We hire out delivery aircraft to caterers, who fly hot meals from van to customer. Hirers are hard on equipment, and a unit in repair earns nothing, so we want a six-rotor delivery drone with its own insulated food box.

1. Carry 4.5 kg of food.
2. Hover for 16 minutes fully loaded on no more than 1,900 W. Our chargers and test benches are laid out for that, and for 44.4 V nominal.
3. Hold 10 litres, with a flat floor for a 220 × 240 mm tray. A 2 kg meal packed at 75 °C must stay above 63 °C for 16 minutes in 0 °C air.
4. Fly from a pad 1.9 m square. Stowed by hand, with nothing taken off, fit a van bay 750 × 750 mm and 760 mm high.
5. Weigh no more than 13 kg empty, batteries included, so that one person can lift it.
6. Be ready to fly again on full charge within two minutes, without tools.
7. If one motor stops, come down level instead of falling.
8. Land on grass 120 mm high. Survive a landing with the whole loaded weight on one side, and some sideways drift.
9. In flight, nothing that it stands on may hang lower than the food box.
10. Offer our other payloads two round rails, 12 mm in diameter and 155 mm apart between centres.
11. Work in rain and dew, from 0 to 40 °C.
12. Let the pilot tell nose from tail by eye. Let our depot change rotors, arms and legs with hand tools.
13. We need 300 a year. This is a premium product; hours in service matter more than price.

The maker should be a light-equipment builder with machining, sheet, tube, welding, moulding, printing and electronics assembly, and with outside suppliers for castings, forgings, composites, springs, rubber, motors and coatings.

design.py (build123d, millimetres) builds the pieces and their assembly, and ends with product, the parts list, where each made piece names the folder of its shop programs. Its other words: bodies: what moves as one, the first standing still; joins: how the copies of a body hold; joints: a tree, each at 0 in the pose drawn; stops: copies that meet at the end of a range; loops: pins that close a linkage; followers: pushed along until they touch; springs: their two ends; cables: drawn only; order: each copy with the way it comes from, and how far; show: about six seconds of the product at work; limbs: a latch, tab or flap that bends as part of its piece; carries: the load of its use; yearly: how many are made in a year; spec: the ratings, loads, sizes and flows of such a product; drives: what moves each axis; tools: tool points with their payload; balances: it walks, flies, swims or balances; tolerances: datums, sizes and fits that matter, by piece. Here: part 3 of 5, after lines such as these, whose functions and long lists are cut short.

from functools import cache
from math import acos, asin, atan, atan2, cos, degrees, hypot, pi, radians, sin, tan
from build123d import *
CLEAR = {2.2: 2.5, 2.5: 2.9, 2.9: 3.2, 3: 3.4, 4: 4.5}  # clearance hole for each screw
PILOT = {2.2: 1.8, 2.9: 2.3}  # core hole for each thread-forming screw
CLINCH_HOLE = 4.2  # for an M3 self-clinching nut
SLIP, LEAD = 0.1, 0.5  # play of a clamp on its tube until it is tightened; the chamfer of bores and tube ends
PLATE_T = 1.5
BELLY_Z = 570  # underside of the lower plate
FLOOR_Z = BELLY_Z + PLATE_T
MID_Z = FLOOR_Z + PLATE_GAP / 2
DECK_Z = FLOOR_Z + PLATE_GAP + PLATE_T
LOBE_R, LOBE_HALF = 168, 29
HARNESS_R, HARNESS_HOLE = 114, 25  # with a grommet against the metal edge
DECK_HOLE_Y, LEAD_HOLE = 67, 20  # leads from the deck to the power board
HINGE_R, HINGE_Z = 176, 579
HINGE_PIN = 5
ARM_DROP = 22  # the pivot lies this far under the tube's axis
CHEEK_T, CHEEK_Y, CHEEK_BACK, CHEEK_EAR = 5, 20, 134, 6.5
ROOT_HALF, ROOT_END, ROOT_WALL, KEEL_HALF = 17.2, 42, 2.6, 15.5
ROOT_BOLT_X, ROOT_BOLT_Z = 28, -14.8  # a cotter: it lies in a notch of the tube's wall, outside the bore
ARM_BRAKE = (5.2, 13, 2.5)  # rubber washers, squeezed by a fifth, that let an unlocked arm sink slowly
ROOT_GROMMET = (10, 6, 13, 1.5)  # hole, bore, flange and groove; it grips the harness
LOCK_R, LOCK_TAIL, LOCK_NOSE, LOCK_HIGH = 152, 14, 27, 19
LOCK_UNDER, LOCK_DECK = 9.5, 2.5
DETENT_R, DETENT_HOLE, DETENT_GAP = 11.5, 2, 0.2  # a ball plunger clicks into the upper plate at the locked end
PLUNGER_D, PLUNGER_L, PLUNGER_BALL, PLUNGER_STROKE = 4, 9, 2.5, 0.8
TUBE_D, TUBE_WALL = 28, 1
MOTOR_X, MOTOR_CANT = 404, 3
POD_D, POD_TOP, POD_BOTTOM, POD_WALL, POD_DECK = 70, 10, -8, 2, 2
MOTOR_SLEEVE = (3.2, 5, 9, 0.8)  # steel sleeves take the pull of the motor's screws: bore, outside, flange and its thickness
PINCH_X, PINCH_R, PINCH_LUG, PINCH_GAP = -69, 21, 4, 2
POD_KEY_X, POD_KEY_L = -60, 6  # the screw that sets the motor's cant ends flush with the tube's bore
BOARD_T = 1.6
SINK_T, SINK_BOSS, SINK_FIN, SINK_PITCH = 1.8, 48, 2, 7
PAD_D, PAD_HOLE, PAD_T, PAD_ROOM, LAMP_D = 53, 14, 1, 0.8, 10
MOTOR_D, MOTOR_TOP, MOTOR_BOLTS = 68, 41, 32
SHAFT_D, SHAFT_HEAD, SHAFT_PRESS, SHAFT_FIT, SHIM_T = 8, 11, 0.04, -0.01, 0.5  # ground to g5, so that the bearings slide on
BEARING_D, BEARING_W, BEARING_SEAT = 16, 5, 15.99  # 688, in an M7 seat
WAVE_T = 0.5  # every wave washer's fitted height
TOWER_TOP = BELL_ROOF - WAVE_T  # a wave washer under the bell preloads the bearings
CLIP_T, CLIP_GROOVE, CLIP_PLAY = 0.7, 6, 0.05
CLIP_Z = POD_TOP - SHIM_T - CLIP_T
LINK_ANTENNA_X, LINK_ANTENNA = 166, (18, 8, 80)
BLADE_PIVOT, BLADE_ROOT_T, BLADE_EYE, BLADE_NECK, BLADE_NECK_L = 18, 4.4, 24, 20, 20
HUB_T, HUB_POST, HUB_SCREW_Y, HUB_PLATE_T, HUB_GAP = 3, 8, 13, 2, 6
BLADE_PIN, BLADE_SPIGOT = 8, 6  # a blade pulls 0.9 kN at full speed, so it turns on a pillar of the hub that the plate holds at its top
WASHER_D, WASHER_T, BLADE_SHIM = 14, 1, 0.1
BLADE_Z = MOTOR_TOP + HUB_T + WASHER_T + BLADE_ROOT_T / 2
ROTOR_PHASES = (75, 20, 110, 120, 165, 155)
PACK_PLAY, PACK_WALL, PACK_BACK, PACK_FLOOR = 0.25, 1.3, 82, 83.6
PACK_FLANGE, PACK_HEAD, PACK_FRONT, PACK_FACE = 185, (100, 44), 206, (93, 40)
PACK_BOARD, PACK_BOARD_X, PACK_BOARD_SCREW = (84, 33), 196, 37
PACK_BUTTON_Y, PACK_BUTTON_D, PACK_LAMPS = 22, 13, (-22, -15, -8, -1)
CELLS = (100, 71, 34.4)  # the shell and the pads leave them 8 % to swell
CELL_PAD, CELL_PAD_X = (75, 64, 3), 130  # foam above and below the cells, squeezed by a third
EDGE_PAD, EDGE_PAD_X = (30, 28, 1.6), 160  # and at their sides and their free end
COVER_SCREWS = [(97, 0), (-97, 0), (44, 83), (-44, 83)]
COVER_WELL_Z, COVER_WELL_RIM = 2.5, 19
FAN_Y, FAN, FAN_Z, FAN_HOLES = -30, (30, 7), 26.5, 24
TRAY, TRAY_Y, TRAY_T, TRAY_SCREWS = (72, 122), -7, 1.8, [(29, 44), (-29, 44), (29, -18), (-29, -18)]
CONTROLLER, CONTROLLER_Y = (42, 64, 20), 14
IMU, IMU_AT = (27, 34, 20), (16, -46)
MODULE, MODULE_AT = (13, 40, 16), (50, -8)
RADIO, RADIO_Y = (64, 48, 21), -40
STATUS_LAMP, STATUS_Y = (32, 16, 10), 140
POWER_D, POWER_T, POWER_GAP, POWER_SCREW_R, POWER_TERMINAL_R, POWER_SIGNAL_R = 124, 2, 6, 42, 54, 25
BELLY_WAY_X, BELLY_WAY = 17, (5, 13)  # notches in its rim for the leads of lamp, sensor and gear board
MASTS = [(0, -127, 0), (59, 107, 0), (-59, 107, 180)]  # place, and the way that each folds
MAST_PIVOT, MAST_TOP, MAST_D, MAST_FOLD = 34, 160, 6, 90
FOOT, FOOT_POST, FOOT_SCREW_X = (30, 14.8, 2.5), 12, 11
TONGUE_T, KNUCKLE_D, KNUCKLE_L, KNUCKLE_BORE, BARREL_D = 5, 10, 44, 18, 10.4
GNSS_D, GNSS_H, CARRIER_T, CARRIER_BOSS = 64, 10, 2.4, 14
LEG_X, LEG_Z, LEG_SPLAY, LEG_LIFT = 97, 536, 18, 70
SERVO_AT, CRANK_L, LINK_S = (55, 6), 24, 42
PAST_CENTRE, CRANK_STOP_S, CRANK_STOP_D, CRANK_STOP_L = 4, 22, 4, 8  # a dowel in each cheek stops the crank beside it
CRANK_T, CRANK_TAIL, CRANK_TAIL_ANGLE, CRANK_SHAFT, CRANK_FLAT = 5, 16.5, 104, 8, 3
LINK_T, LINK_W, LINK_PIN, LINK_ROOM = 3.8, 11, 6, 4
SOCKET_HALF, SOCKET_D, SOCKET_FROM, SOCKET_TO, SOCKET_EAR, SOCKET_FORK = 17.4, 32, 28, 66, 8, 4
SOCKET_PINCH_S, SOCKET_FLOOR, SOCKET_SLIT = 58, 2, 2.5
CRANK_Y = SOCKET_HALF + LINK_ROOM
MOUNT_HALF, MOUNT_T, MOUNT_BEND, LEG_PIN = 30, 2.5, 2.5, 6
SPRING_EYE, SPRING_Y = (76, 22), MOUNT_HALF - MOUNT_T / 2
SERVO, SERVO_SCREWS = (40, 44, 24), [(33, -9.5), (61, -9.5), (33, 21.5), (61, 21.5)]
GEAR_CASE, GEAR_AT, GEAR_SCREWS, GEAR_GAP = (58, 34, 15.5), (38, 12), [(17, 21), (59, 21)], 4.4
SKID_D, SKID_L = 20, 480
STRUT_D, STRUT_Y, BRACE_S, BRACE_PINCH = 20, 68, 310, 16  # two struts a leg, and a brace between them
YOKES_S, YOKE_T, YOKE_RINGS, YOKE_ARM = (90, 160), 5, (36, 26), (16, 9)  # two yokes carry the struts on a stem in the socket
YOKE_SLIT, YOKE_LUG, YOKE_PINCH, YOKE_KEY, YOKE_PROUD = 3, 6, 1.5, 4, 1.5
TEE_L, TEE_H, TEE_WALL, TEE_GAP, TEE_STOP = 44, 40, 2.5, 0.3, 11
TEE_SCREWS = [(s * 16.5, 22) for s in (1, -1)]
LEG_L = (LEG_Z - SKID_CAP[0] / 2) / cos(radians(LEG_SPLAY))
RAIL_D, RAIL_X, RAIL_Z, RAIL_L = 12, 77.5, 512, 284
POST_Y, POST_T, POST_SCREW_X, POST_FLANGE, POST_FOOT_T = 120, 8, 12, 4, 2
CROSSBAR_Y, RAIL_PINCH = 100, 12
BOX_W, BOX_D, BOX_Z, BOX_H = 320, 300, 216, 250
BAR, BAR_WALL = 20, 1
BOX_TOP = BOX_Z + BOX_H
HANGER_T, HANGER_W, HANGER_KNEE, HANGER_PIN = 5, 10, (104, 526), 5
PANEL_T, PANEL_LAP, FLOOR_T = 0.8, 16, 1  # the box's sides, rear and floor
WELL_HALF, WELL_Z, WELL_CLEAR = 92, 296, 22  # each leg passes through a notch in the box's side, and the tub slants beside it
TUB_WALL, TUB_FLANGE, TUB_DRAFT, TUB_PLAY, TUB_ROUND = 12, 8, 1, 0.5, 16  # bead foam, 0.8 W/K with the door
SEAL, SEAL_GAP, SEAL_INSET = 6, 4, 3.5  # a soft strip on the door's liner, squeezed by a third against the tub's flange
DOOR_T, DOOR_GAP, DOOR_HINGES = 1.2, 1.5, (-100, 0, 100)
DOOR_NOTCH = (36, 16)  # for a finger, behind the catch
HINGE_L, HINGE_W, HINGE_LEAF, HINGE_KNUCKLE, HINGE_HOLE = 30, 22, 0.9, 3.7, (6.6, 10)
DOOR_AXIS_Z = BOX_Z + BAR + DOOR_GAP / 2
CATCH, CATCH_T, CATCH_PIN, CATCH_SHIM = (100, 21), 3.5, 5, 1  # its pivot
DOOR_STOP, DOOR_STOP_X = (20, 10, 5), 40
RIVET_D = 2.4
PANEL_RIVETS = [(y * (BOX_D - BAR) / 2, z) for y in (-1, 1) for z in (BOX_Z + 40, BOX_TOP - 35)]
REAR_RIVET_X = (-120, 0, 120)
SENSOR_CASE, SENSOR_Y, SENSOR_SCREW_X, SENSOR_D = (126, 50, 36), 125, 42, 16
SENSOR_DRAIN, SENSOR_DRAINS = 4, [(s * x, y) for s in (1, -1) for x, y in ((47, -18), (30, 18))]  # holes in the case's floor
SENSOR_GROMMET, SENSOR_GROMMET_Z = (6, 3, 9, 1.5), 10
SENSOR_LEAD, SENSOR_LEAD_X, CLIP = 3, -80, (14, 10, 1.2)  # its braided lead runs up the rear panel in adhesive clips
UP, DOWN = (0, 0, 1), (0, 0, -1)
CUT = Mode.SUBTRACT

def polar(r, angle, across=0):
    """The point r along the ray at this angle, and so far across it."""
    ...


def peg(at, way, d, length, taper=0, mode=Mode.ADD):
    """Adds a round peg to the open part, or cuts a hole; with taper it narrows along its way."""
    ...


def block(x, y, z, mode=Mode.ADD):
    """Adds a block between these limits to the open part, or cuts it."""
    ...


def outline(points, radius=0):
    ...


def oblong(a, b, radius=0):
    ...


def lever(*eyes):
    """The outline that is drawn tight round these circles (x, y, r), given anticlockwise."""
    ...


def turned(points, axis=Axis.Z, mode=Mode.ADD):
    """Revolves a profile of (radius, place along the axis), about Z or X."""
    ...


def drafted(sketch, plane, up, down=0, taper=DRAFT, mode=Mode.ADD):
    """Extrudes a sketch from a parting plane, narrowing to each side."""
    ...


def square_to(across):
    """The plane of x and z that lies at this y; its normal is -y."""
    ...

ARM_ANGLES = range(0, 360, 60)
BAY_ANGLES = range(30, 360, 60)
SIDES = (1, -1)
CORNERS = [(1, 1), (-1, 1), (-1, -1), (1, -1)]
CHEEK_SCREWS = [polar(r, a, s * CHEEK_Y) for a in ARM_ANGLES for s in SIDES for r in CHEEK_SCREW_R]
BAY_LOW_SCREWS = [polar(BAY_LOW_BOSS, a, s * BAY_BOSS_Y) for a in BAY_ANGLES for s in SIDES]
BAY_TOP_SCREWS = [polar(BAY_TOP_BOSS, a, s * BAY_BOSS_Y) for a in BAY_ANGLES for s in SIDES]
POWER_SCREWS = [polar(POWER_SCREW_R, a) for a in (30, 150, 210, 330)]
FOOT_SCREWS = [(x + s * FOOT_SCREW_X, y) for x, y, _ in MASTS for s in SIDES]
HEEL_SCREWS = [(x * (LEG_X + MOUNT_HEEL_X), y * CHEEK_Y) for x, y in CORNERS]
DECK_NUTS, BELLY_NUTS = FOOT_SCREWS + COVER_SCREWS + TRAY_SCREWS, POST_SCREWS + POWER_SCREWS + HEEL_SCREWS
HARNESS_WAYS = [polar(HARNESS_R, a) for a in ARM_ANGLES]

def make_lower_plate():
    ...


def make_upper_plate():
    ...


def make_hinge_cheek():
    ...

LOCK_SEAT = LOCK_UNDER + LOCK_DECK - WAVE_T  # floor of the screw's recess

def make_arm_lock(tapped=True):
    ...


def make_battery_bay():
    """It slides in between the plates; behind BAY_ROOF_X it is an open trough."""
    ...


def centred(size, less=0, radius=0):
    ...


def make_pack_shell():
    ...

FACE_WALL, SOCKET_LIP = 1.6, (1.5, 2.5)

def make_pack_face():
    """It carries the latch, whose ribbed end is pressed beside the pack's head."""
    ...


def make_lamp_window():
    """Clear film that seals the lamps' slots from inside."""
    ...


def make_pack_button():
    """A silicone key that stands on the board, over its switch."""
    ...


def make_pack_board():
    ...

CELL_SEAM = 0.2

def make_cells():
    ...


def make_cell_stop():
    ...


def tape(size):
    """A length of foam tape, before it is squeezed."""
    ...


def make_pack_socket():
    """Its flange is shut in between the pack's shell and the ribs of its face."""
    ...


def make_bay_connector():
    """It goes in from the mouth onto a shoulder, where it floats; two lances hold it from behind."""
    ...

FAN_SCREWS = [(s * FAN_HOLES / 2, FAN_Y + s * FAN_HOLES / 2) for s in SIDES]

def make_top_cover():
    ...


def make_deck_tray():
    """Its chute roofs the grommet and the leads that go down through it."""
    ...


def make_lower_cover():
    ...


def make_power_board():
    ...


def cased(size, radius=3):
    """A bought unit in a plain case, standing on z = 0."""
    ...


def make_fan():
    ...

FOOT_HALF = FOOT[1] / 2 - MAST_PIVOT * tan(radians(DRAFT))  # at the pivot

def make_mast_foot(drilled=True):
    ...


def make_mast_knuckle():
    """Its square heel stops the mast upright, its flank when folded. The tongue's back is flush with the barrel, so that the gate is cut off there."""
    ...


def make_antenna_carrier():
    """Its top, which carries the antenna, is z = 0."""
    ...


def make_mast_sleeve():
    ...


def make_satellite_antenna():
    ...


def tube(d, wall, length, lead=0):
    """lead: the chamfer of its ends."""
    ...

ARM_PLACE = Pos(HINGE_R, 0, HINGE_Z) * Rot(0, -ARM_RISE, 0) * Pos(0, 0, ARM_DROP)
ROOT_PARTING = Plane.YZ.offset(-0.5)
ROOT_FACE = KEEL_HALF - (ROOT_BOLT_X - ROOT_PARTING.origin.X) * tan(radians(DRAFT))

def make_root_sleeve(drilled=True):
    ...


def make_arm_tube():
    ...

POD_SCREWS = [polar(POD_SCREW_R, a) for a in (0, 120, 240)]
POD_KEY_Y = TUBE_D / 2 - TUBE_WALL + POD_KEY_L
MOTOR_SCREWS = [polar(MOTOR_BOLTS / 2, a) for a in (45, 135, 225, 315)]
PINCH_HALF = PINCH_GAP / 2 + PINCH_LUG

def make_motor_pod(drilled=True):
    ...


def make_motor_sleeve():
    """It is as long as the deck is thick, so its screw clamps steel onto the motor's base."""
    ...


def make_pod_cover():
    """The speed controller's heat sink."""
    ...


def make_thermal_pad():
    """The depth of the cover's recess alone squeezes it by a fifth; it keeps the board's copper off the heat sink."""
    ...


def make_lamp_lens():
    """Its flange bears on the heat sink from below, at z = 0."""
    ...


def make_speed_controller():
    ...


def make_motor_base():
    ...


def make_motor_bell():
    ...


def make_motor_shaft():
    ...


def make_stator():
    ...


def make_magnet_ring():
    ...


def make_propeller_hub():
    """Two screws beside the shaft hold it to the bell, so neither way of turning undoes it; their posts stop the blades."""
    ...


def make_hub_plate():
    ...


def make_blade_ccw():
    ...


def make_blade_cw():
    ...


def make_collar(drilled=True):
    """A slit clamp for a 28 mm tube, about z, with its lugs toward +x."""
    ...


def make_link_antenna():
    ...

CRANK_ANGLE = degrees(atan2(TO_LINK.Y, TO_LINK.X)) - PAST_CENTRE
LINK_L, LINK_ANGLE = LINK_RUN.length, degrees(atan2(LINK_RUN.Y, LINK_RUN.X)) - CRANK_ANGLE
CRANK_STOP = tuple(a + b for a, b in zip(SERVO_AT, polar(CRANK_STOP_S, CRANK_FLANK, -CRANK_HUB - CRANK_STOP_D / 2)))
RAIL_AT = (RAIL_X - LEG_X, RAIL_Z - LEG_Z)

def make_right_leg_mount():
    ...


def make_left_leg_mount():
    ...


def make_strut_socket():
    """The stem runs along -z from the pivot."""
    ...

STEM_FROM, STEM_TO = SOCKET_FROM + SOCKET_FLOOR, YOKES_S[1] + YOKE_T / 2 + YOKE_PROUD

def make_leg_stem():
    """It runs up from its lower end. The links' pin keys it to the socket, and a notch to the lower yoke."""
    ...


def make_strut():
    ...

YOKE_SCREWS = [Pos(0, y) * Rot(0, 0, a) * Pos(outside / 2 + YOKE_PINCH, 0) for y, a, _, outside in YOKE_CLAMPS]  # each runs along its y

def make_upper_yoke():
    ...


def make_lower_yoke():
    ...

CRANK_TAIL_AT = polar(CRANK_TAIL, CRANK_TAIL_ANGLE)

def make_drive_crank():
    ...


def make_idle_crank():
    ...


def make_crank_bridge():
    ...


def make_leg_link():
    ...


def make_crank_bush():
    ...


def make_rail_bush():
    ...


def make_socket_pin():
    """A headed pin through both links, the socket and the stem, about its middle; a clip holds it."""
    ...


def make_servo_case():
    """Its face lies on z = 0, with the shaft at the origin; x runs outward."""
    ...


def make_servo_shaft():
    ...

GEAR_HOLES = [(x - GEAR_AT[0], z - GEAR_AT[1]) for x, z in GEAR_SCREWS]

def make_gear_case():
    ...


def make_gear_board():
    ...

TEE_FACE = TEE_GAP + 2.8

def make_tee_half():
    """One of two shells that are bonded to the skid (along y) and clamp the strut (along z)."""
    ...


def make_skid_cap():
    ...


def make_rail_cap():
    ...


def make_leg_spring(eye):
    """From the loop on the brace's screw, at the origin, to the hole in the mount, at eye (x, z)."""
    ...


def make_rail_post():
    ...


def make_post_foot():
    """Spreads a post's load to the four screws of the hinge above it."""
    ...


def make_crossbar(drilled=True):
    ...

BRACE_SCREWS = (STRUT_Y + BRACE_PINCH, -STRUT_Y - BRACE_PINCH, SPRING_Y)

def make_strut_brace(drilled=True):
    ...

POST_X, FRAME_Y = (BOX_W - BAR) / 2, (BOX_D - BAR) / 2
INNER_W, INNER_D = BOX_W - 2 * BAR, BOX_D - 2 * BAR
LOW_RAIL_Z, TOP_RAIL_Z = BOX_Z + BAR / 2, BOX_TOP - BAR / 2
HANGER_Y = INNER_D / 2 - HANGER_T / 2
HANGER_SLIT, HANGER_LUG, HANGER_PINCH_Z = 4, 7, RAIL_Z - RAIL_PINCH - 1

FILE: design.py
def hanger_outline():
    """In x and z."""
    r = HANGER_W / 2
    with BuildSketch(mode=Mode.PRIVATE) as shape:
        add(oblong((-HANGER_KNEE[0], HANGER_KNEE[0]), (HANGER_KNEE[1] - r, HANGER_KNEE[1] + r)))
        for s in SIDES:
            add(lever((s * POST_X, TOP_RAIL_Z, r + 1), (s * HANGER_KNEE[0], HANGER_KNEE[1], r)))
            with Locations((s * RAIL_X, RAIL_Z)):
                Circle(RAIL_D / 2 + 4.5)
                add(oblong((-HANGER_LUG, HANGER_LUG), (-RAIL_PINCH - 5, 0)))
                add(oblong((-HANGER_SLIT / 2, HANGER_SLIT / 2), (-RAIL_PINCH - 5, 0)), mode=CUT)
                Circle(RAIL_D / 2 + SLIP, mode=CUT)
            with Locations((s * POST_X, TOP_RAIL_Z)):
                Circle(2, mode=CUT)
    return shape.sketch


def make_box_hanger():
    with BuildPart() as hanger:
        extrude(Plane.XZ * hanger_outline(), amount=HANGER_T / 2, both=True)
        for s in SIDES:
            at = (s * RAIL_X, 0, HANGER_PINCH_Z)
            peg(at, (s, 0, 0), 2.5, HANGER_LUG + 1, mode=CUT)
            peg(at, (-s, 0, 0), 2.7, HANGER_LUG + 1, mode=CUT)
    return hanger.part


def square_bar(length, holes=()):
    """Square tube along z, about its middle; holes: (where it is entered, way, diameter, depth)."""
    with BuildPart() as bar:
        with BuildSketch():
            Rectangle(BAR, BAR)
            Rectangle(BAR - 2 * BAR_WALL, BAR - 2 * BAR_WALL, mode=CUT)
        extrude(amount=length / 2, both=True)
        for hole in holes:
            peg(*hole, mode=CUT)
    return bar.part


BOX_MID = BOX_Z + BOX_H / 2
RIVET_HOLE = RIVET_D + 0.1
POST_HOLES = [((0, -BAR / 2, TOP_RAIL_Z - BOX_MID), (0, 1, 0), HANGER_PIN + 0.2, BAR)] + [((BAR / 2, 0, z - BOX_MID), (-1, 0, 0), RIVET_HOLE, 2) for _, z in PANEL_RIVETS[:2]]
SILL_HOLES = [((DOOR_AXIS_Z - HINGE_HOLE[0] - LOW_RAIL_Z, -BAR / 2, x + s * HINGE_HOLE[1]), (0, 1, 0), RIVET_HOLE, 2) for x in DOOR_HINGES for s in SIDES]
LINTEL_HOLES = [((0, -BAR / 2, 0), (0, 1, 0), CATCH_PIN + 0.1, BAR)]
TOP_HOLES = [((0, BAR / 2, x), (0, -1, 0), RIVET_HOLE, 2) for x in REAR_RIVET_X]
REAR_HOLES = TOP_HOLES + [((-BAR / 2, 0, s * SENSOR_SCREW_X), (1, 0, 0), PILOT[2.9], 2) for s in SIDES]


def make_cage_post():
    return square_bar(BOX_H, POST_HOLES)


def make_door_sill():
    return square_bar(INNER_W, SILL_HOLES)


def make_door_lintel():
    return square_bar(INNER_W, LINTEL_HOLES)


def make_top_rail():
    return square_bar(INNER_W, TOP_HOLES)


def make_rear_rail():
    return square_bar(INNER_W, REAR_HOLES)


def make_side_rail():
    return square_bar(INNER_D)


def make_door_stop():
    with BuildPart() as bar:
        extrude(centred(DOOR_STOP), amount=-DOOR_STOP[2])
    return bar.part


def make_floor_bar():
    return tube(BAR, BAR_WALL, INNER_W)


def make_tube_plug():
    with BuildPart() as plug:
        extrude(centred((BAR, BAR), 0, 1), amount=2.5)
        extrude(centred((BAR, BAR), BAR_WALL - 0.03), amount=-6)
        extrude(centred((BAR, BAR), BAR_WALL + 1.5), amount=-6, mode=CUT)
    return plug.part


TUB_Z, TUB_TOP = BOX_Z + BAR + FLOOR_T, BOX_TOP - BAR


def well_x(z):
    return LEG_X + (LEG_Z - z) * tan(radians(LEG_SPLAY)) - WELL_CLEAR


TUB_HALF, TUB_HIGH, TUB_FRONT = INNER_W / 2 - TUB_PLAY, TUB_TOP - TUB_PLAY, -INNER_D / 2


def tub_section(y, wall=0, slanted=True):
    """Across the tub at this y; with a wall, the room inside. It narrows to the rear about a pull that dips by the draft, so its floor stays level."""
    taper, splay = (y - TUB_FRONT) * tan(radians(TUB_DRAFT)), radians(LEG_SPLAY)
    side, low, high = TUB_HALF - taper - wall, TUB_Z + wall, TUB_HIGH - 2 * taper - wall
    roof = well_x(high + taper) - (taper + wall) / cos(splay)
    upper = [(side, high - (side - roof) / tan(splay)), (roof, high)] if slanted else [(side, high)]
    half = [(side, low), *upper]
    return square_to(y) * outline(half + [(-x, z) for x, z in reversed(half)], (TUB_ROUND if slanted else 4) - wall)


def tub_room():
    with BuildPart() as room:
        loft([tub_section(y, TUB_WALL) for y in (TUB_FRONT, BOX_D / 2 - TUB_WALL)])
    return room.part


def make_tub():
    """One piece, open to the door; it slides in from the rear."""
    with BuildPart() as tub:
        loft([tub_section(y, slanted=False) for y in (TUB_FRONT, TUB_FRONT + TUB_FLANGE)])
        loft([tub_section(y) for y in (TUB_FRONT + TUB_FLANGE, BOX_D / 2)])
        add(tub_room(), mode=CUT)
    return tub.part


def make_side_panel():
    """Flat: x along the box's side, y upward."""
    half = [(INNER_D / 2 + PANEL_LAP, BOX_Z + BAR - PANEL_LAP), (INNER_D / 2 + PANEL_LAP, TUB_TOP), (WELL_HALF, TUB_TOP), (WELL_HALF, WELL_Z)]
    with BuildPart() as panel:
        with BuildSketch():
            add(outline(half + [(-x, y) for x, y in reversed(half)], 4))
            with Locations(*PANEL_RIVETS):
                Circle(RIVET_HOLE / 2, mode=CUT)
        extrude(amount=PANEL_T)
    return panel.part


REAR_RIVETS = [(x, z) for z in (LOW_RAIL_Z, TOP_RAIL_Z) for x in REAR_RIVET_X]


def make_rear_panel():
    """Flat: x across the box, y upward. It backs the tub, and keeps the load in."""
    with BuildPart() as panel:
        with BuildSketch():
            add(oblong((-INNER_W / 2 - 4, INNER_W / 2 + 4), (BOX_Z + BAR - PANEL_LAP, TUB_TOP + PANEL_LAP), 4))
            with Locations(*REAR_RIVETS):
                Circle(RIVET_HOLE / 2, mode=CUT)
        extrude(amount=PANEL_T)
    return panel.part


def make_floor_panel():
    """It lies on the sill, both floor bars and the rear rail."""
    with BuildPart() as panel:
        extrude(oblong((-TUB_HALF, TUB_HALF), (-INNER_D / 2 - PANEL_LAP, BOX_D / 2), 4), amount=FLOOR_T)
    return panel.part


DOOR_LOW, DOOR_TOP = BOX_Z + BAR + DOOR_GAP, BOX_TOP - BAR - DOOR_GAP
DOOR_RIVETS = [(x + s * HINGE_HOLE[1], DOOR_AXIS_Z + HINGE_HOLE[0]) for x in DOOR_HINGES for s in SIDES]


def make_door():
    half = INNER_W / 2 - DOOR_GAP
    with BuildPart() as door:
        with BuildSketch():
            add(oblong((-half, half), (DOOR_LOW, DOOR_TOP), 3))
            with Locations((0, DOOR_TOP)):
                RectangleRounded(DOOR_NOTCH[0], 2 * DOOR_NOTCH[1], 7, mode=CUT)
            with Locations(*DOOR_RIVETS):
                Circle(RIVET_HOLE / 2, mode=CUT)
        extrude(amount=DOOR_T)
    return door.part


LINER_RIM = Plane.XY.offset(BAR - DOOR_T - SEAL_GAP)
LINER_HALF, LINER_Z = INNER_W / 2 - DOOR_GAP - 0.5, (DOOR_LOW + 2, TUB_TOP - DOOR_STOP[2] - 1)


def liner_room():
    """The way for a finger at the top, and a rebate for the rivets at the bottom."""
    with BuildPart() as room:
        drafted(oblong((-DOOR_NOTCH[0] / 2, DOOR_NOTCH[0] / 2), (DOOR_TOP - DOOR_NOTCH[1] - 6, BOX_TOP), 5), LINER_RIM, 0, 9, 2)
        drafted(oblong((-BOX_W / 2, BOX_W / 2), (BOX_Z, DOOR_RIVETS[0][1] + 4)), LINER_RIM, 0, 3, 2)
    return room.part


def make_door_liner():
    """A foam slab that is glued to the door, and laps the tub's flange all round."""
    with BuildPart() as liner:
        drafted(oblong((-LINER_HALF, LINER_HALF), LINER_Z, 8), LINER_RIM, 0, LINER_RIM.origin.Z, TUB_DRAFT)
        add(liner_room(), mode=CUT)
    return liner.part


def make_door_seal():
    """Before it is squeezed."""
    half, low, high = TUB_HALF - SEAL_INSET, TUB_Z + SEAL_INSET, LINER_Z[1] - 0.5
    with BuildPart() as seal:
        for inset, mode in ((0, Mode.ADD), (SEAL, CUT)):
            extrude(oblong((inset - half, half - inset), (low + inset, high - inset), 12 - inset), amount=SEAL, dir=DOWN, mode=mode)
    return seal.part


def make_door_catch():
    """A turn button; it laps over the door's top edge."""
    half, drop = CATCH[0] / 2, CATCH[1]
    with BuildPart() as catch:
        with BuildSketch():
            with BuildLine():
                Polyline((half, -9), (10, 8), (-10, 8), (-half, -9))
                ThreePointArc((-half, -9), (0, -drop), (half, -9))
            make_face()
            Circle(CATCH_PIN / 2 + 0.1, mode=CUT)
        extrude(amount=CATCH_T)
        drafted(oblong((-25, 25), (-12, -9.8), 1), Plane.XY.offset(CATCH_T), 7, taper=2)
    return catch.part


SENSOR_WALL = 1.3
SENSOR_SCREWS = [(s * SENSOR_SCREW_X, FRAME_Y - SENSOR_Y) for s in SIDES]


def sensor_form(wall=0):
    long, wide, high = SENSOR_CASE
    with BuildPart() as form:
        loft([centred((long, wide), wall, 5 - wall), Plane.XY.offset(high - wall) * centred((long - 20, wide - 4), wall, 5 - wall)])
    return form.part


def sensor_wells():
    with BuildPart() as wells:
        for x, y in SENSOR_SCREWS:
            peg((x, y, SENSOR_CASE[2]), DOWN, 7.4, SENSOR_CASE[2] - 2.5, 1)
            peg((x, y, 0), UP, CLEAR[2.9], 2.5)
    return wells.part


SENSOR_SLANT = atan(10 / SENSOR_CASE[2])
SENSOR_WAY = Plane((SENSOR_CASE[0] / 2 - SENSOR_GROMMET_Z * tan(SENSOR_SLANT), 0, SENSOR_GROMMET_Z), z_dir=(cos(SENSOR_SLANT), 0, sin(SENSOR_SLANT)))  # on its end wall


def make_sensor_case(drilled=True):
    """Rim down; it hangs under the box."""
    with BuildPart() as case:
        add(sensor_form())
        add(sensor_form(SENSOR_WALL), mode=CUT)
        for x, y in SENSOR_SCREWS:
            peg((x, y, SENSOR_CASE[2] - 1), DOWN, 11, SENSOR_CASE[2] - 1, 1)
        add(sensor_wells(), mode=CUT)
        for (x, y), d in (((0, 0), SENSOR_D + 0.2), *[(at, SENSOR_DRAIN) for at in SENSOR_DRAINS]):
            peg((x, y, SENSOR_CASE[2] - SENSOR_WALL), UP, d, SENSOR_WALL, mode=CUT)
        if drilled:
            peg(SENSOR_WAY.origin, -SENSOR_WAY.z_dir, SENSOR_GROMMET[0], 2 * SENSOR_WALL, mode=CUT)
    return case.part


def make_range_sensor():
    with BuildPart() as sensor:
        extrude(centred((36, 22), 0, 3), amount=-14)
        peg((0, 0, 0), UP, SENSOR_D, 13)
        chamfer(sensor.edges().group_by(Axis.Z)[-1], 1.5)
    return sensor.part


CLIP_RISE = CLIP[2] + SENSOR_LEAD / 2


def make_lead_clip():
    """Its pad lies on z = 0, and the lead runs along y."""
    r = SENSOR_LEAD / 2
    with BuildPart() as clip:
        with BuildSketch(Plane.XZ):
            with Locations((0, CLIP_RISE)):
                Circle(r + 1)
                Circle(r, mode=CUT)
            add(oblong((-0.7 * r, 0.7 * r), (CLIP_RISE, 3 * CLIP_RISE)), mode=CUT)
            add(oblong((-r - 1, r + 1), (0, CLIP[2])))
        extrude(amount=CLIP[1] / 2 - 2, both=True)
        extrude(centred(CLIP, 0, 1), amount=CLIP[2])
    return clip.part


def hinge_leaf(side):
    """A butt hinge's leaf, back on z = 0, pin along y; the fixed leaf (side -1) holds the pin."""
    pitch, r = HINGE_L / 3, HINGE_KNUCKLE / 2
    with BuildPart() as leaf:
        block((side * (r + 0.2), side * HINGE_W / 2), (-HINGE_L / 2, HINGE_L / 2), (0, HINGE_LEAF))
        for y, wide in ((0, pitch - 0.15),) if side > 0 else ((-pitch, pitch), (pitch, pitch)):
            block((0, side * (r + 0.2)), (y - wide / 2, y + wide / 2), (0, HINGE_LEAF))
            peg((0, y - wide / 2, r), (0, 1, 0), 2 * r, wide)
        peg((0, -HINGE_L / 2, r), (0, 1, 0), 1.9 + 0.06 * (side > 0), HINGE_L, mode=CUT if side > 0 else Mode.ADD)
        for s in SIDES:
            peg((side * HINGE_HOLE[0], s * HINGE_HOLE[1], HINGE_LEAF), DOWN, RIVET_HOLE + 2 * HINGE_LEAF, HINGE_LEAF, 45, CUT)
    return leaf.part


# ---------------------------------------------------------------- standard parts

HEADS = {2.2: (4.2, 1.8), 2.5: (4.5, 2.5), 2.9: (5.5, 2.4), 3: (5.5, 3), 4: (7, 4)}
KEYS = {2.5: 2, 3: 2.5, 4: 3, 5: 2.5, 6: 3}


def head(d, high, key):
    peg((0, 0, 0), UP, d, high - 0.3)
    peg((0, 0, high - 0.3), UP, d, 0.3, 40)
    extrude(Plane.XY.offset(high) * outline([polar(key / 2 / cos(radians(30)), a) for a in ARM_ANGLES]), amount=-high / 2, mode=CUT)


@cache
def cap_screw(d, length):
    with BuildPart() as screw:
        head(*HEADS[d], KEYS[d])
        peg((0, 0, 0), DOWN, d, length)
    return screw.part


@cache
def tapping_screw(d, length):
    wide, high = HEADS[d]
    with BuildPart() as screw:
        turned([(0, -length), (0.1 * d, -length), (d / 2, 0.8 * d - length), (d / 2, 0), (wide / 2, 0), (wide / 2, 0.55 * high), (0.33 * wide, high), (0, high)])
        for a, b in ((0.3, wide / 4), (wide / 4, 0.3)):
            block((-a, a), (-b, b), (high / 2, high), CUT)
    return screw.part


@cache
def shoulder_screw(d, length, thread, low=False):
    """Its origin lies under the head; the thread is one size smaller than the shoulder."""
    with BuildPart() as screw:
        head(d + 3 + (d > 4), 2.5 if low else 3 + 0.7 * (d - 4), KEYS[d] if d > 4 else 2)
        peg((0, 0, 0), DOWN, d - 0.02, length)
        peg((0, 0, -length), DOWN, d - 1, thread)
    return screw.part


@cache
def button_screw(length):
    """M4."""
    with BuildPart() as screw:
        turned([(0, -length), (2, -length), (2, 0), (3.8, 0), (3.8, 0.35), (3.1, 1.3), (1.6, 2.2), (0, 2.2)])
        extrude(Plane.XY.offset(2.2) * outline([polar(1.25 / cos(radians(30)), a) for a in ARM_ANGLES]), amount=-1.3, mode=CUT)
    return screw.part


@cache
def dowel(d, length):
    with BuildPart() as pin:
        peg((0, 0, 0), UP, d, length)
        chamfer(pin.edges().filter_by(GeomType.CIRCLE), d / 10)
    return pin.part

def make_plunger_body():
    """Its nose lies on z = 0, and points up."""
    r = PLUNGER_BALL / 2
    lip = 0.12 * r
    mouth = (r * r - (r - PLUNGER_STROKE - lip) ** 2) ** 0.5 + 0.02
    with BuildPart() as body:
        peg((0, 0, 0), DOWN, PLUNGER_D, PLUNGER_L)
        chamfer(body.edges().filter_by(GeomType.CIRCLE), 0.08 * PLUNGER_D)
        peg((0, 0, 0), DOWN, 2 * mouth, lip, mode=CUT)
        peg((0, 0, -lip), DOWN, PLUNGER_BALL + 0.1, 0.6 * PLUNGER_L, mode=CUT)
        block((-PLUNGER_D, PLUNGER_D), (-0.3, 0.3), (-PLUNGER_L, 0.7 - PLUNGER_L), CUT)
    return body.part


def make_plunger_ball():
    """Right out, in the body's coordinates."""
    with BuildPart() as ball:
        with Locations((0, 0, PLUNGER_STROKE - PLUNGER_BALL / 2)):
            Sphere(PLUNGER_BALL / 2)
    return ball.part


@cache
def bearing_ring(outer):
    with BuildPart() as part:
        add(ring(11, BEARING_D, BEARING_W) if outer else ring(SHAFT_D, 10.6, BEARING_W))
        with Locations((0, 0, BEARING_W / 2)):
            Torus((BEARING_D + SHAFT_D) / 4, 1.2 if outer else 1.23, mode=Mode.ADD if outer else CUT)
    return part.part


@cache
def lock_nut(d):
    flats, high, collar = {3: (5.5, 2.4, 4), 4: (7, 3.2, 5), 5: (8, 4.7, 6.2)}[d]
    with BuildPart() as nut:
        extrude(outline([polar(flats / 2 / cos(radians(30)), a) for a in ARM_ANGLES]), amount=high)
        peg((0, 0, high), UP, 0.94 * flats, collar - high, 14)
        peg((0, 0, 0), UP, d, collar, mode=CUT)
    return nut.part


@cache
def ring(inside, outside, thick):
    return tube(outside, (outside - inside) / 2, thick)


@cache
def clinch_nut():
    """M3; its body stands on the sheet, at z = 0."""
    with BuildPart() as nut:
        turned([(1.5, -0.9), (CLINCH_HOLE / 2, -0.9), (CLINCH_HOLE / 2, 0), (3.15, 0), (3.15, 1.5), (1.5, 1.5)])
    return nut.part


@cache
def grommet(hole, inside, flange, panel=PLATE_T):
    """For a plate that lies under z = 0."""
    with BuildPart() as part:
        with BuildSketch(Plane.XZ):
            add(oblong((inside / 2, flange / 2), (-panel - 2, 2), 0.8))
            add(oblong((hole / 2, flange), (-panel, 0)), mode=CUT)
        revolve(axis=Axis.Z)
    return part.part


@cache
def wave_spring(inside, outside, thick):
    """Three waves, at its working height."""
    rise = (WAVE_T - thick) / 2
    rims = [Edge.make_spline([(*polar(d / 2, a), rise * (1 + cos(radians(3 * a)))) for a in range(0, 360, 10)], periodic=True) for d in (inside, outside)]
    with BuildPart() as washer:
        extrude(Face.make_surface_from_curves(*rims), amount=thick, dir=UP)
    return washer.part


@cache
def e_clip(groove):
    """DIN 6799, 5 or 6."""
    jaw = 0.43 * groove
    with BuildPart() as clip:
        add(ring(groove, groove + 6, CLIP_T))
        extrude(outline([(0, -jaw), (2, -jaw), (7, -jaw - 1.9), (7, jaw + 1.9), (2, jaw), (0, jaw)]), amount=CLIP_T, mode=CUT)
    return clip.part


@cache
def blind_rivet(grip, sunk):
    """As set; the work's face is z = 0."""
    r = RIVET_D / 2
    top = [(0, 0), (RIVET_HOLE / 2 + HINGE_LEAF, 0), (r, -HINGE_LEAF - 0.05)] if sunk else [(0, 0.7), (1.5, 0.6), (2.5, 0), (r, 0)]
    with BuildPart() as rivet:
        turned([*top, (r, -grip), (1.7, -grip), (1.7, -grip - 1), (r, -grip - 2.4), (0, -grip - 2.4)])
    return rivet.part


# ---------------------------------------------------------------- places

X, Y = Vector(1, 0, 0), Vector(0, 1, 0)


def facing(at, way, x_dir=None):
    """The place at this point whose z points this way; for a screw, toward its head."""
    return Plane(at, x_dir=x_dir, z_dir=way).location


def spot(place, *point):
    return [round(v, 3) for v in (place * Pos(*point)).position]


def aim(place, way):
    return [round(v, 5) for v in ((place * Pos(way)).position - place.position).normalized()]


HERE, DECK = Location(), Pos(0, 0, DECK_Z)
HANDS = (1, -1, 1, -1, 1, -1)  # neighbouring rotors turn against each other
SPOKES = [Rot(0, 0, a) for a in ARM_ANGLES]
HINGES = [p * Pos(HINGE_R, 0, HINGE_Z) for p in SPOKES]
LOCKS = [p * Pos(LOCK_R, 0, DECK_Z) for p in SPOKES]
PLUNGERS = [p * facing((DETENT_R, 0, DETENT_GAP), DOWN) for p in LOCKS]
BALL_IN = PLUNGER_STROKE - DETENT_GAP - (PLUNGER_BALL - (PLUNGER_BALL ** 2 - DETENT_HOLE ** 2) ** 0.5) / 2  # pressed in so far, as it lies in its hole
ARMS = [p * ARM_PLACE for p in SPOKES]
MOTORS = [p * Rot(h * MOTOR_CANT, 0, 0) * Pos(MOTOR_X, 0, 0) for p, h in zip(ARMS, HANDS)]
ROTORS = [p * Rot(0, 0, a) for p, a in zip(MOTORS, ROTOR_PHASES)]
BLADES = [[p * Rot(0, 0, a) * Pos(BLADE_PIVOT, 0, BLADE_Z) for a in (0, 180)] for p in ROTORS]
HUB_TOP = MOTOR_TOP + HUB_T + HUB_GAP + HUB_PLATE_T
BEARING_ZS = (POD_TOP, TOWER_TOP - BEARING_W)
BAYS = [Rot(0, 0, a) * Pos(0, 0, MID_Z) for a in BAY_ANGLES]
EDGE_PADS = [*[facing((EDGE_PAD_X, s * CELLS[1] / 2, 0), s * Y, X) for s in SIDES], facing((PACK_FLOOR + CELLS[0], 0, 0), X, Y)]
FEET = [DECK * Pos(x, y) * Rot(0, 0, a) for x, y, a in MASTS]
POLES = [p * Pos(0, 0, MAST_PIVOT) for p in FEET]
MAST_LEAD_SIDES = (1, 1, -1)
CARRIER_Z, ROD_Z = MAST_TOP - GNSS_H - MAST_PIVOT, KNUCKLE_L - KNUCKLE_BORE
SIDE_ARMS = (0, 3)
LINK_COLLARS = [ARMS[k] * facing((LINK_ANTENNA_X, 0, 0), s * X, -s * Y) for k, s in zip(SIDE_ARMS, SIDES)]  # lugs forward, their y downward
MOUNTS = [SPOKES[k] * Pos(LEG_X, 0, LEG_Z) for k in SIDE_ARMS]  # aft is +y on the right, -y on the left
STRUTS = [p * Rot(0, -LEG_SPLAY, 0) for p in MOUNTS]
SKIDS = [p * Pos(0, 0, -LEG_L) for p in STRUTS]
TEES = [p * Pos(0, s * STRUT_Y) for p in SKIDS for s in SIDES]
YOKES = [[p * Pos(0, 0, -s) for p in STRUTS] for s in YOKES_S]
BRACES = [p * facing((0, 0, -BRACE_S), (0, 0, -s), s * Y) for p, s in zip(STRUTS, SIDES)]  # their x points aft, their y outward
CRANKS = [p * Rot(90, 0, 0) * Pos(*SERVO_AT) * Rot(0, 0, CRANK_ANGLE) for p in MOUNTS]  # their z is the mount's -y
KNEES = [p * Pos(CRANK_L, 0, 0) * Rot(0, 0, LINK_ANGLE) for p in CRANKS]
LINKS = [[p * Pos(0, 0, s * (SOCKET_HALF + 0.1)) * Rot(90 - 90 * s, 0, 0) for s in SIDES] for p in KNEES]
GEAR = MOUNTS[0] * facing((GEAR_AT[0], -MOUNT_HALF, GEAR_AT[1]), -Y, X)
SPRING_ENDS = [(Vector(spot(m, SPRING_EYE[0], s * SPRING_Y, SPRING_EYE[1])), Vector(spot(b, SPRING_Y, 0, 0))) for m, b, s in zip(MOUNTS, BRACES, SIDES)]
STRUT_WAYS = [Vector(aim(p, UP)) for p in STRUTS]
SPRING_PLACES = [facing(b, way, way.cross(a - b).cross(way)) for way, (a, b) in zip(STRUT_WAYS, SPRING_ENDS)]
POSTS = [Pos(x * RAIL_X, y * POST_Y, RAIL_Z) for x, y in CORNERS]
CROSSBARS = [Pos(0, s * CROSSBAR_Y, RAIL_Z) * Rot(90, 0, 0) for s in SIDES]
ACROSS = Rot(0, -90, 0)
PANELS = [facing((s * BOX_W / 2, 0, 0), s * X, s * Y) for s in SIDES]
DOOR_HINGE_PLACES = [facing((x, -BOX_D / 2, DOOR_AXIS_Z), -Y, UP) for x in DOOR_HINGES]
CATCH_PLACE = Pos(0, -BOX_D / 2, TOP_RAIL_Z) * Rot(90, 0, 0)
CATCH_GRIP = BAR + CATCH_T + CATCH_SHIM + WAVE_T
SENSOR_PLACE = Pos(0, SENSOR_Y, BOX_Z) * Rot(0, 180, 0)
REAR_PLACE = facing((0, BOX_D / 2, 0), Y, -X)
LINER_PLACE = Pos(0, TUB_FRONT - SEAL_GAP) * Rot(90, 0, 0)
LEAD_CLIPS = [*[REAR_PLACE * Pos(-SENSOR_LEAD_X, z, PANEL_T) for z in (LOW_RAIL_Z + 10, BOX_MID, TOP_RAIL_Z)],
              facing((-40, HANGER_Y + HANGER_T / 2, HANGER_KNEE[1]), Y, -X), facing((-BELLY_WAY_X, 92, BELLY_Z), DOWN, X)]
POWER_Z = BELLY_Z - POWER_GAP

if __name__ == "__main__":
    cheek, lock, bay, root, arm_tube, pod = make_hinge_cheek(), make_arm_lock(), make_battery_bay(), make_root_sleeve(), make_arm_tube(), make_motor_pod()
    connector, shell, face, button, pack_board, cells, socket = make_bay_connector(), make_pack_shell(), make_pack_face(), make_pack_button(), make_pack_board(), make_cells(), make_pack_socket()
    cell_pad, edge_pad, cell_stop = tape(CELL_PAD), tape(EDGE_PAD), make_cell_stop()
    pod_cover, pad, lens, controller, motor_sleeve = make_pod_cover(), make_thermal_pad(), make_lamp_lens(), make_speed_controller(), make_motor_sleeve()
    base, bell, shaft, stator, magnets = make_motor_base(), make_motor_bell(), make_motor_shaft(), make_stator(), make_magnet_ring()
    plunger, ball, window, bush, socket_pin, door_stop = make_plunger_body(), make_plunger_ball(), make_lamp_window(), make_crank_bush(), make_socket_pin(), make_door_stop()
    hub, hub_plate, blade_ccw, blade_cw = make_propeller_hub(), make_hub_plate(), make_blade_ccw(), make_blade_cw()
    collar, link_antenna, imu, module, mast_sleeve = make_collar(), make_link_antenna(), cased(IMU), cased(MODULE), make_mast_sleeve()
    foot, knuckle, carrier, antenna, rod = make_mast_foot(), make_mast_knuckle(), make_antenna_carrier(), make_satellite_antenna(), tube(MAST_D, 1, CARRIER_Z - CARRIER_T - ROD_Z)
    strut_socket, drive_crank, idle_crank, bridge, link = make_strut_socket(), make_drive_crank(), make_idle_crank(), make_crank_bridge(), make_leg_link()
    servo, servo_shaft, tee, skid_cap, rail_bush = make_servo_case(), make_servo_shaft(), make_tee_half(), make_skid_cap(), make_rail_bush()
    strut, skid, rail = make_strut(), tube(SKID_D, TUBE_WALL, SKID_L, LEAD), tube(RAIL_D, TUBE_WALL, RAIL_L, LEAD)
    stem, upper_yoke, lower_yoke, brace = make_leg_stem(), make_upper_yoke(), make_lower_yoke(), make_strut_brace()
    spring = make_leg_spring(spot(SPRING_PLACES[0].inverse(), *SPRING_ENDS[0][0])[::2])
    post, post_foot, crossbar, rail_cap, hanger = make_rail_post(), make_post_foot(), make_crossbar(), make_rail_cap(), make_box_hanger()
    cage_post, side_rail, floor_bar, plug, side_panel = make_cage_post(), make_side_rail(), make_floor_bar(), make_tube_plug(), make_side_panel()
    fixed_leaf, moving_leaf, lead_clip = hinge_leaf(-1), hinge_leaf(1), make_lead_clip()
    wave, spacer_l = wave_spring(4.2, 8, 0.15), MOUNT_HALF - MOUNT_T - SOCKET_HALF - 0.1
    link_pin = shoulder_screw(LINK_PIN, LINK_ROOM, CRANK_T, low=True)

    assembly = Compound(children=[
        Pos(0, 0, BELLY_Z) * make_lower_plate(),  # Lower plate-1
        Pos(0, 0, DECK_Z - PLATE_T) * make_upper_plate(),  # Upper plate-1
        *[Pos(x, y, FLOOR_Z) * clinch_nut() for x, y in BELLY_NUTS],  # Lower plate nut
        *[facing((x, y, DECK_Z - PLATE_T), DOWN) * clinch_nut() for x, y in DECK_NUTS],  # Upper plate nut
        *[Pos(x, y, FLOOR_Z) * grommet(HARNESS_HOLE, 19, 30) for x, y in HARNESS_WAYS],  # Harness grommet
        *[Pos(0, y, z) * grommet(LEAD_HOLE, 15, 24) for y, z in ((0, FLOOR_Z), (DECK_HOLE_Y, DECK_Z))],  # Lead grommet
        *[p * Pos(0, s * CHEEK_Y) * cheek for p in HINGES for s in SIDES],  # Hinge cheek
        *[Pos(x, y, DECK_Z) * cap_screw(2.5, 8) for x, y in CHEEK_SCREWS],  # Upper cheek screw
        *[facing((x, y, BELLY_Z - (MOUNT_T if abs(y) < LOBE_HALF else POST_FOOT_T)), DOWN) * cap_screw(2.5, 10) for x, y in CHEEK_SCREWS],  # Lower cheek screw
        *[p * facing((0, CHEEK_Y + CHEEK_T / 2, 0), Y) * shoulder_screw(HINGE_PIN, 2 * CHEEK_Y + CHEEK_T, 7) for p in HINGES],  # Arm pivot
        *[p * facing((0, -CHEEK_Y - CHEEK_T / 2, 0), -Y) * lock_nut(4) for p in HINGES],  # Arm pivot nut
        *[p * lock for p in LOCKS],  # Arm lock
        *[p * plunger for p in PLUNGERS],  # Lock plunger
        *[p * Pos(0, 0, -BALL_IN) * ball for p in PLUNGERS],  # Lock ball
        *[p * Pos(0, 0, LOCK_SEAT) * wave for p in LOCKS],  # Lock washer
        *[p * Pos(0, 0, LOCK_UNDER + LOCK_DECK) * shoulder_screw(4, LOCK_UNDER + LOCK_DECK, 7) for p in LOCKS],  # Lock screw
        *[p * facing((0, 0, -PLATE_T), DOWN) * lock_nut(3) for p in LOCKS],  # Lock nut
        *[p * bay for p in BAYS],  # Battery bay
        *[p * connector for p in BAYS],  # Bay connector
        *[Pos(x, y, DECK_Z) * tapping_screw(2.9, 9.5) for x, y in BAY_TOP_SCREWS],  # Upper bay screw
        *[facing((x, y, BELLY_Z), DOWN) * tapping_screw(2.9, 9.5) for x, y in BAY_LOW_SCREWS],  # Lower bay screw
        *[p * shell for p in BAYS],  # Pack shell
        *[p * face for p in BAYS],  # Pack face
        *[p * facing((PACK_FRONT - FACE_WALL, (PACK_LAMPS[0] + PACK_LAMPS[-1]) / 2, 0), -X, Y) * window for p in BAYS],  # Lamp window
        *[p * socket for p in BAYS],  # Pack socket
        *[p * Pos(PACK_FLOOR, 0, 0) * cells for p in BAYS],  # Cell block
        *[p * facing((CELL_PAD_X, 0, s * (CELLS[2] / 2 - CELL_SEAM)), (0, 0, s), X) * cell_pad for p in BAYS for s in SIDES],  # Cell pad
        *[p * q * edge_pad for p in BAYS for q in EDGE_PADS],  # Edge pad
        *[p * facing((PACK_FLANGE, 0, 0), X, Y) * cell_stop for p in BAYS],  # Cell stop
        *[p * facing((PACK_BOARD_X, 0, 0), X, Y) * pack_board for p in BAYS],  # Pack board
        *[p * facing((PACK_BOARD_X + BOARD_T, PACK_BUTTON_Y, 0), X) * button for p in BAYS],  # Pack button
        *[p * facing((PACK_BOARD_X, s * PACK_BOARD_SCREW, 0), -X) * tapping_screw(2.2, 6.5) for p in BAYS for s in SIDES],  # Pack screw
        DECK * make_top_cover(),  # Top cover-1
        *[DECK * Pos(x, y, COVER_WELL_Z) * cap_screw(3, 6) for x, y in COVER_SCREWS],  # Cover screw
        DECK * Pos(0, FAN_Y, FAN_Z) * make_fan(),  # Fan-1
        *[DECK * facing((x, y, FAN_Z), DOWN) * tapping_screw(2.9, 13) for x, y in FAN_SCREWS],  # Fan screw
        DECK * Pos(0, TRAY_Y) * make_deck_tray(),  # Deck tray-1
        *[DECK * Pos(x, y, TRAY_T) * cap_screw(3, 6) for x, y in TRAY_SCREWS],  # Tray screw
        DECK * Pos(0, CONTROLLER_Y, TRAY_T) * cased(CONTROLLER),  # Flight controller-1
        *[DECK * Pos(s * IMU_AT[0], IMU_AT[1], TRAY_T) * imu for s in SIDES],  # Inertial unit
        DECK * Pos(*MODULE_AT) * module,  # Bus hub-1
        DECK * Pos(-MODULE_AT[0], MODULE_AT[1]) * module,  # Power module-1
        Pos(0, RADIO_Y, FLOOR_Z) * cased(RADIO),  # Radio unit-1
        Pos(0, STATUS_Y, BELLY_Z) * Rot(0, 180, 0) * cased(STATUS_LAMP),  # Status lamp-1
        Pos(0, 0, POWER_Z) * Rot(0, 180, 0) * make_power_board(),  # Power board-1
        *[Pos(x, y, POWER_Z) * ring(3.2, 6, POWER_GAP) for x, y in POWER_SCREWS],  # Power board spacer
        *[facing((x, y, POWER_Z - POWER_T), DOWN) * cap_screw(3, 12) for x, y in POWER_SCREWS],  # Power board screw
        Pos(0, 0, BELLY_Z) * Rot(0, 180, 0) * make_lower_cover(),  # Lower cover-1

        *[p * foot for p in FEET],  # Mast foot
        *[DECK * Pos(x, y, FOOT[2]) * cap_screw(3, 6) for x, y in FOOT_SCREWS],  # Foot screw
        *[p * facing((0, -FOOT_HALF - 0.04, MAST_PIVOT), -Y) * cap_screw(3, 20) for p in FEET],  # Mast pivot
        *[p * facing((0, FOOT_HALF + 0.04, MAST_PIVOT), Y) * lock_nut(3) for p in FEET],  # Mast nut
        *[p * knuckle for p in POLES],  # Mast knuckle
        *[p * Pos(0, 0, ROD_Z) * rod for p in POLES],  # Mast rod
        *[p * Rot(0, 0, 90 - 90 * s) * mast_sleeve for p, s in zip(POLES, MAST_LEAD_SIDES)],  # Mast sleeve
        *[p * Pos(0, 0, CARRIER_Z) * carrier for p in POLES],  # Antenna carrier
        *[p * Pos(0, 0, CARRIER_Z) * antenna for p in POLES],  # Satellite antenna

        *[p * root for p in ARMS],  # Root sleeve
        *[p * facing(ROOT_PARTING.origin, -X) * grommet(*ROOT_GROMMET) for p in ARMS],  # Root grommet
        *[p * facing((0, s * KEEL_HALF, -ARM_DROP), s * Y) * ring(*ARM_BRAKE) for p in ARMS for s in SIDES],  # Hinge washer
        *[p * arm_tube for p in ARMS],  # Arm tube
        *[p * facing((ROOT_BOLT_X, ROOT_FACE, ROOT_BOLT_Z), Y) * cap_screw(3, 35) for p in ARMS],  # Root bolt
        *[p * facing((ROOT_BOLT_X, -ROOT_FACE, ROOT_BOLT_Z), -Y) * lock_nut(3) for p in ARMS],  # Root nut
        *[p * pod for p in MOTORS[:4]],  # Motor pod
        *[p * pod for p in MOTORS[4:]],  # Front motor pod
        *[p * facing((PINCH_X, PINCH_HALF + 0.02, -PINCH_R), Y) * cap_screw(3, 16) for p in MOTORS],  # Pod clamp screw
        *[p * facing((PINCH_X, -PINCH_HALF - 0.02, -PINCH_R), -Y) * lock_nut(3) for p in MOTORS],  # Pod clamp nut
        *[p * facing((POD_KEY_X, h * POD_KEY_Y, 0), h * Y) * cap_screw(3, POD_KEY_L) for p, h in zip(MOTORS, HANDS)],  # Pod key screw
        *[p * Pos(0, 0, POD_BOTTOM) * controller for p in MOTORS],  # Speed controller
        *[p * Pos(0, 0, POD_BOTTOM - PAD_T) * pad for p in MOTORS],  # Thermal pad
        *[p * Pos(0, 0, POD_BOTTOM) * pod_cover for p in MOTORS],  # Pod cover
        *[p * Pos(0, 0, POD_BOTTOM - SINK_T - SINK_FIN) * lens for p in MOTORS],  # Lamp lens
        *[p * facing((x, y, POD_BOTTOM - SINK_T), DOWN) * tapping_screw(2.2, 9.5) for p in MOTORS for x, y in POD_SCREWS],  # Pod screw
        *[p * base for p in MOTORS],  # Motor base
        *[p * facing((x, y, POD_TOP - POD_DECK), DOWN) * motor_sleeve for p in MOTORS for x, y in MOTOR_SCREWS],  # Motor sleeve
        *[p * facing((x, y, POD_TOP - POD_DECK - MOTOR_SLEEVE[3]), DOWN) * cap_screw(3, 8) for p in MOTORS for x, y in MOTOR_SCREWS],  # Motor screw
        *[p * stator for p in MOTORS],  # Stator
        *[p * Pos(0, 0, z) * bearing_ring(True) for p in MOTORS for z in BEARING_ZS],  # Bearing outer ring
        *[p * Pos(0, 0, z) * bearing_ring(False) for p in ROTORS for z in BEARING_ZS],  # Bearing inner ring
        *[p * Pos(0, 0, POD_TOP - SHIM_T) * ring(SHAFT_D + 0.1, 10.5, SHIM_T) for p in ROTORS],  # Shim
        *[p * Pos(0, 0, TOWER_TOP) * wave_spring(8.2, 10.6, 0.15) for p in ROTORS],  # Bearing wave washer
        *[p * Pos(0, 0, CLIP_Z) * e_clip(CLIP_GROOVE) for p in ROTORS],  # Shaft clip
        *[p * shaft for p in ROTORS],  # Motor shaft
        *[p * bell for p in ROTORS],  # Motor bell
        *[p * magnets for p in ROTORS],  # Magnet ring
        *[p * Pos(0, 0, MOTOR_TOP) * hub for p in ROTORS],  # Propeller hub
        *[p * Pos(0, 0, HUB_TOP - HUB_PLATE_T) * hub_plate for p in ROTORS],  # Hub plate
        *[p * Pos(0, s * HUB_SCREW_Y, HUB_TOP) * cap_screw(3, 16) for p in ROTORS for s in SIDES],  # Hub screw
        *[p * Pos(0, 0, HUB_TOP - BLADE_Z) * button_screw(8) for pair in BLADES for p in pair],  # Blade screw
        *[p * Pos(0, 0, -BLADE_ROOT_T / 2 - WASHER_T) * ring(BLADE_PIN + 0.2, WASHER_D, WASHER_T) for pair in BLADES for p in pair],  # Blade washer
        *[p * Pos(0, 0, BLADE_ROOT_T / 2) * ring(BLADE_PIN + 0.1, WASHER_D, BLADE_SHIM) for pair in BLADES for p in pair],  # Blade shim
        *[p * Pos(0, 0, BLADE_ROOT_T / 2 + BLADE_SHIM) * wave_spring(BLADE_PIN + 0.2, 13, 0.2) for pair in BLADES for p in pair],  # Blade wave washer
        *[p * blade_ccw for pair in BLADES[0::2] for p in pair],  # Anticlockwise blade
        *[p * blade_cw for pair in BLADES[1::2] for p in pair],  # Clockwise blade
        *[p * collar for p in LINK_COLLARS],  # Collar
        *[p * facing((PINCH_R, -PINCH_HALF, 0), -Y) * cap_screw(3, 16) for p in LINK_COLLARS],  # Collar screw
        *[p * facing((PINCH_R, PINCH_HALF, 0), -Y, UP) * link_antenna for p in LINK_COLLARS],  # Link antenna

        MOUNTS[0] * make_right_leg_mount(),  # Right leg mount-1
        MOUNTS[1] * make_left_leg_mount(),  # Left leg mount-1
        *[facing((x, y, BELLY_Z - MOUNT_T), DOWN) * cap_screw(3, 6) for x, y in HEEL_SCREWS],  # Mount screw
        *[p * facing((RAIL_AT[0], s * MOUNT_HALF, RAIL_AT[1]), s * Y) * rail_bush for p in MOUNTS for s in SIDES],  # Rail bush
        *[p * facing((0, -s * MOUNT_HALF, 0), -s * Y) * shoulder_screw(LEG_PIN, 2 * MOUNT_HALF, 9) for p, s in zip(MOUNTS, SIDES)],  # Leg pivot
        *[p * facing((0, s * MOUNT_HALF, 0), s * Y) * lock_nut(5) for p, s in zip(MOUNTS, SIDES)],  # Leg pivot nut
        *[p * facing((0, s * (MOUNT_HALF - MOUNT_T), 0), -s * Y) * ring(LEG_PIN + 0.2, 10, spacer_l) for p in MOUNTS for s in SIDES],  # Leg spacer
        *[p * facing((SERVO_AT[0], s * (MOUNT_HALF - MOUNT_T), SERVO_AT[1]), -s * Y) * bush for p, s in zip(MOUNTS, SIDES)],  # Crank bush
        *[p * facing((SERVO_AT[0], s * MOUNT_HALF, SERVO_AT[1]), s * Y, X) * servo for p, s in zip(MOUNTS, SIDES)],  # Servo case
        *[p * facing((0, 0, -s * MOUNT_HALF), (0, 0, -s), X) * servo_shaft for p, s in zip(CRANKS, SIDES)],  # Servo shaft
        *[p * facing((x, s * (MOUNT_HALF + 2.5), z), s * Y) * cap_screw(2.5, 5) for p, s in zip(MOUNTS, SIDES) for x, z in SERVO_SCREWS],  # Servo screw
        *[p * Pos(0, 0, -s * (CRANK_Y + CRANK_T / 2)) * drive_crank for p, s in zip(CRANKS, SIDES)],  # Drive crank
        *[p * Pos(0, 0, s * (CRANK_Y + CRANK_T / 2)) * idle_crank for p, s in zip(CRANKS, SIDES)],  # Idle crank
        *[p * Pos(*CRANK_TAIL_AT) * bridge for p in CRANKS],  # Crank bridge
        *[p * facing((0, 0, s * (CRANK_Y + CRANK_T + LINK_ROOM)), (0, 0, s)) * link_pin for p, s in zip(CRANKS, SIDES)],  # Crank pivot
        *[p * facing((CRANK_L, 0, s * SOCKET_HALF), (0, 0, -s)) * link_pin for p in CRANKS for s in SIDES],  # Crank pin
        *[p * facing((0, 0, -LINK_S), -s * Y) * socket_pin for p, s in zip(STRUTS, SIDES)],  # Socket pin
        *[p * facing((0, s * CRANK_Y, -LINK_S), s * Y, X) * e_clip(LINK_PIN - 1) for p, s in zip(STRUTS, SIDES)],  # Socket clip
        *[p * facing((CRANK_STOP[0], s * aft * MOUNT_HALF, CRANK_STOP[1]), -s * aft * Y) * dowel(CRANK_STOP_D, CRANK_STOP_L) for p, aft in zip(MOUNTS, SIDES) for s in SIDES],  # Crank stop
        *[p * link for pair in LINKS for p in pair],  # Leg link
        *[p * strut_socket for p in STRUTS],  # Strut socket
        *[p * facing((-PINCH_R, -PINCH_HALF - 1, -SOCKET_PINCH_S), -Y) * cap_screw(3, 12) for p in STRUTS],  # Socket screw
        *[p * Pos(0, 0, -STEM_TO) * stem for p in STRUTS],  # Leg stem
        *[p * upper_yoke for p in YOKES[0]],  # Upper yoke
        *[p * lower_yoke for p in YOKES[1]],  # Lower yoke
        *[p * q * facing((0, -YOKE_LUG, 0), -Y) * cap_screw(2.5, 12) for pair in zip(*YOKES) for p in pair for q in YOKE_SCREWS],  # Yoke screw
        *[p * Pos(0, 0, TEE_STOP) * strut for p in TEES],  # Strut
        *[p * brace for p in BRACES],  # Strut brace
        *[p * facing((x, -PINCH_HALF, 0), -Y) * cap_screw(3, 16) for p in BRACES for x in BRACE_SCREWS],  # Brace screw
        *[p * facing((x, PINCH_HALF, 0), Y) * lock_nut(3) for p in BRACES for x in BRACE_SCREWS],  # Brace nut
        *[p * Rot(0, 0, a) * tee for p in TEES for a in (0, 180)],  # Tee half
        *[p * facing((TEE_FACE, y, z), X) * cap_screw(3, 12) for p in TEES for y, z in TEE_SCREWS],  # Tee screw
        *[p * facing((-TEE_FACE, y, z), -X) * lock_nut(3) for p in TEES for y, z in TEE_SCREWS],  # Tee nut
        *[p * facing((0, -SKID_L / 2, 0), Y) * skid for p in SKIDS],  # Skid
        *[p * facing((0, s * SKID_L / 2, 0), s * Y) * skid_cap for p in SKIDS for s in SIDES],  # Skid cap
        *[p * spring for p in SPRING_PLACES],  # Leg spring
        GEAR * make_gear_case(),  # Gear case-1
        GEAR * Pos(0, 0, GEAR_GAP) * make_gear_board(),  # Gear board-1
        *[GEAR * Pos(x, y) * ring(2.7, 5, GEAR_GAP) for x, y in GEAR_HOLES],  # Gear board spacer
        *[GEAR * Pos(x, y, GEAR_CASE[2]) * cap_screw(2.5, 18) for x, y in GEAR_HOLES],  # Gear case screw

        *[Pos(0, 0, BELLY_Z - POST_FOOT_T / 2) * Rot(90 - 90 * y, 90 - 90 * x, 0) * post_foot for x, y in CORNERS],  # Post foot
        *[p * post for p in POSTS],  # Rail post
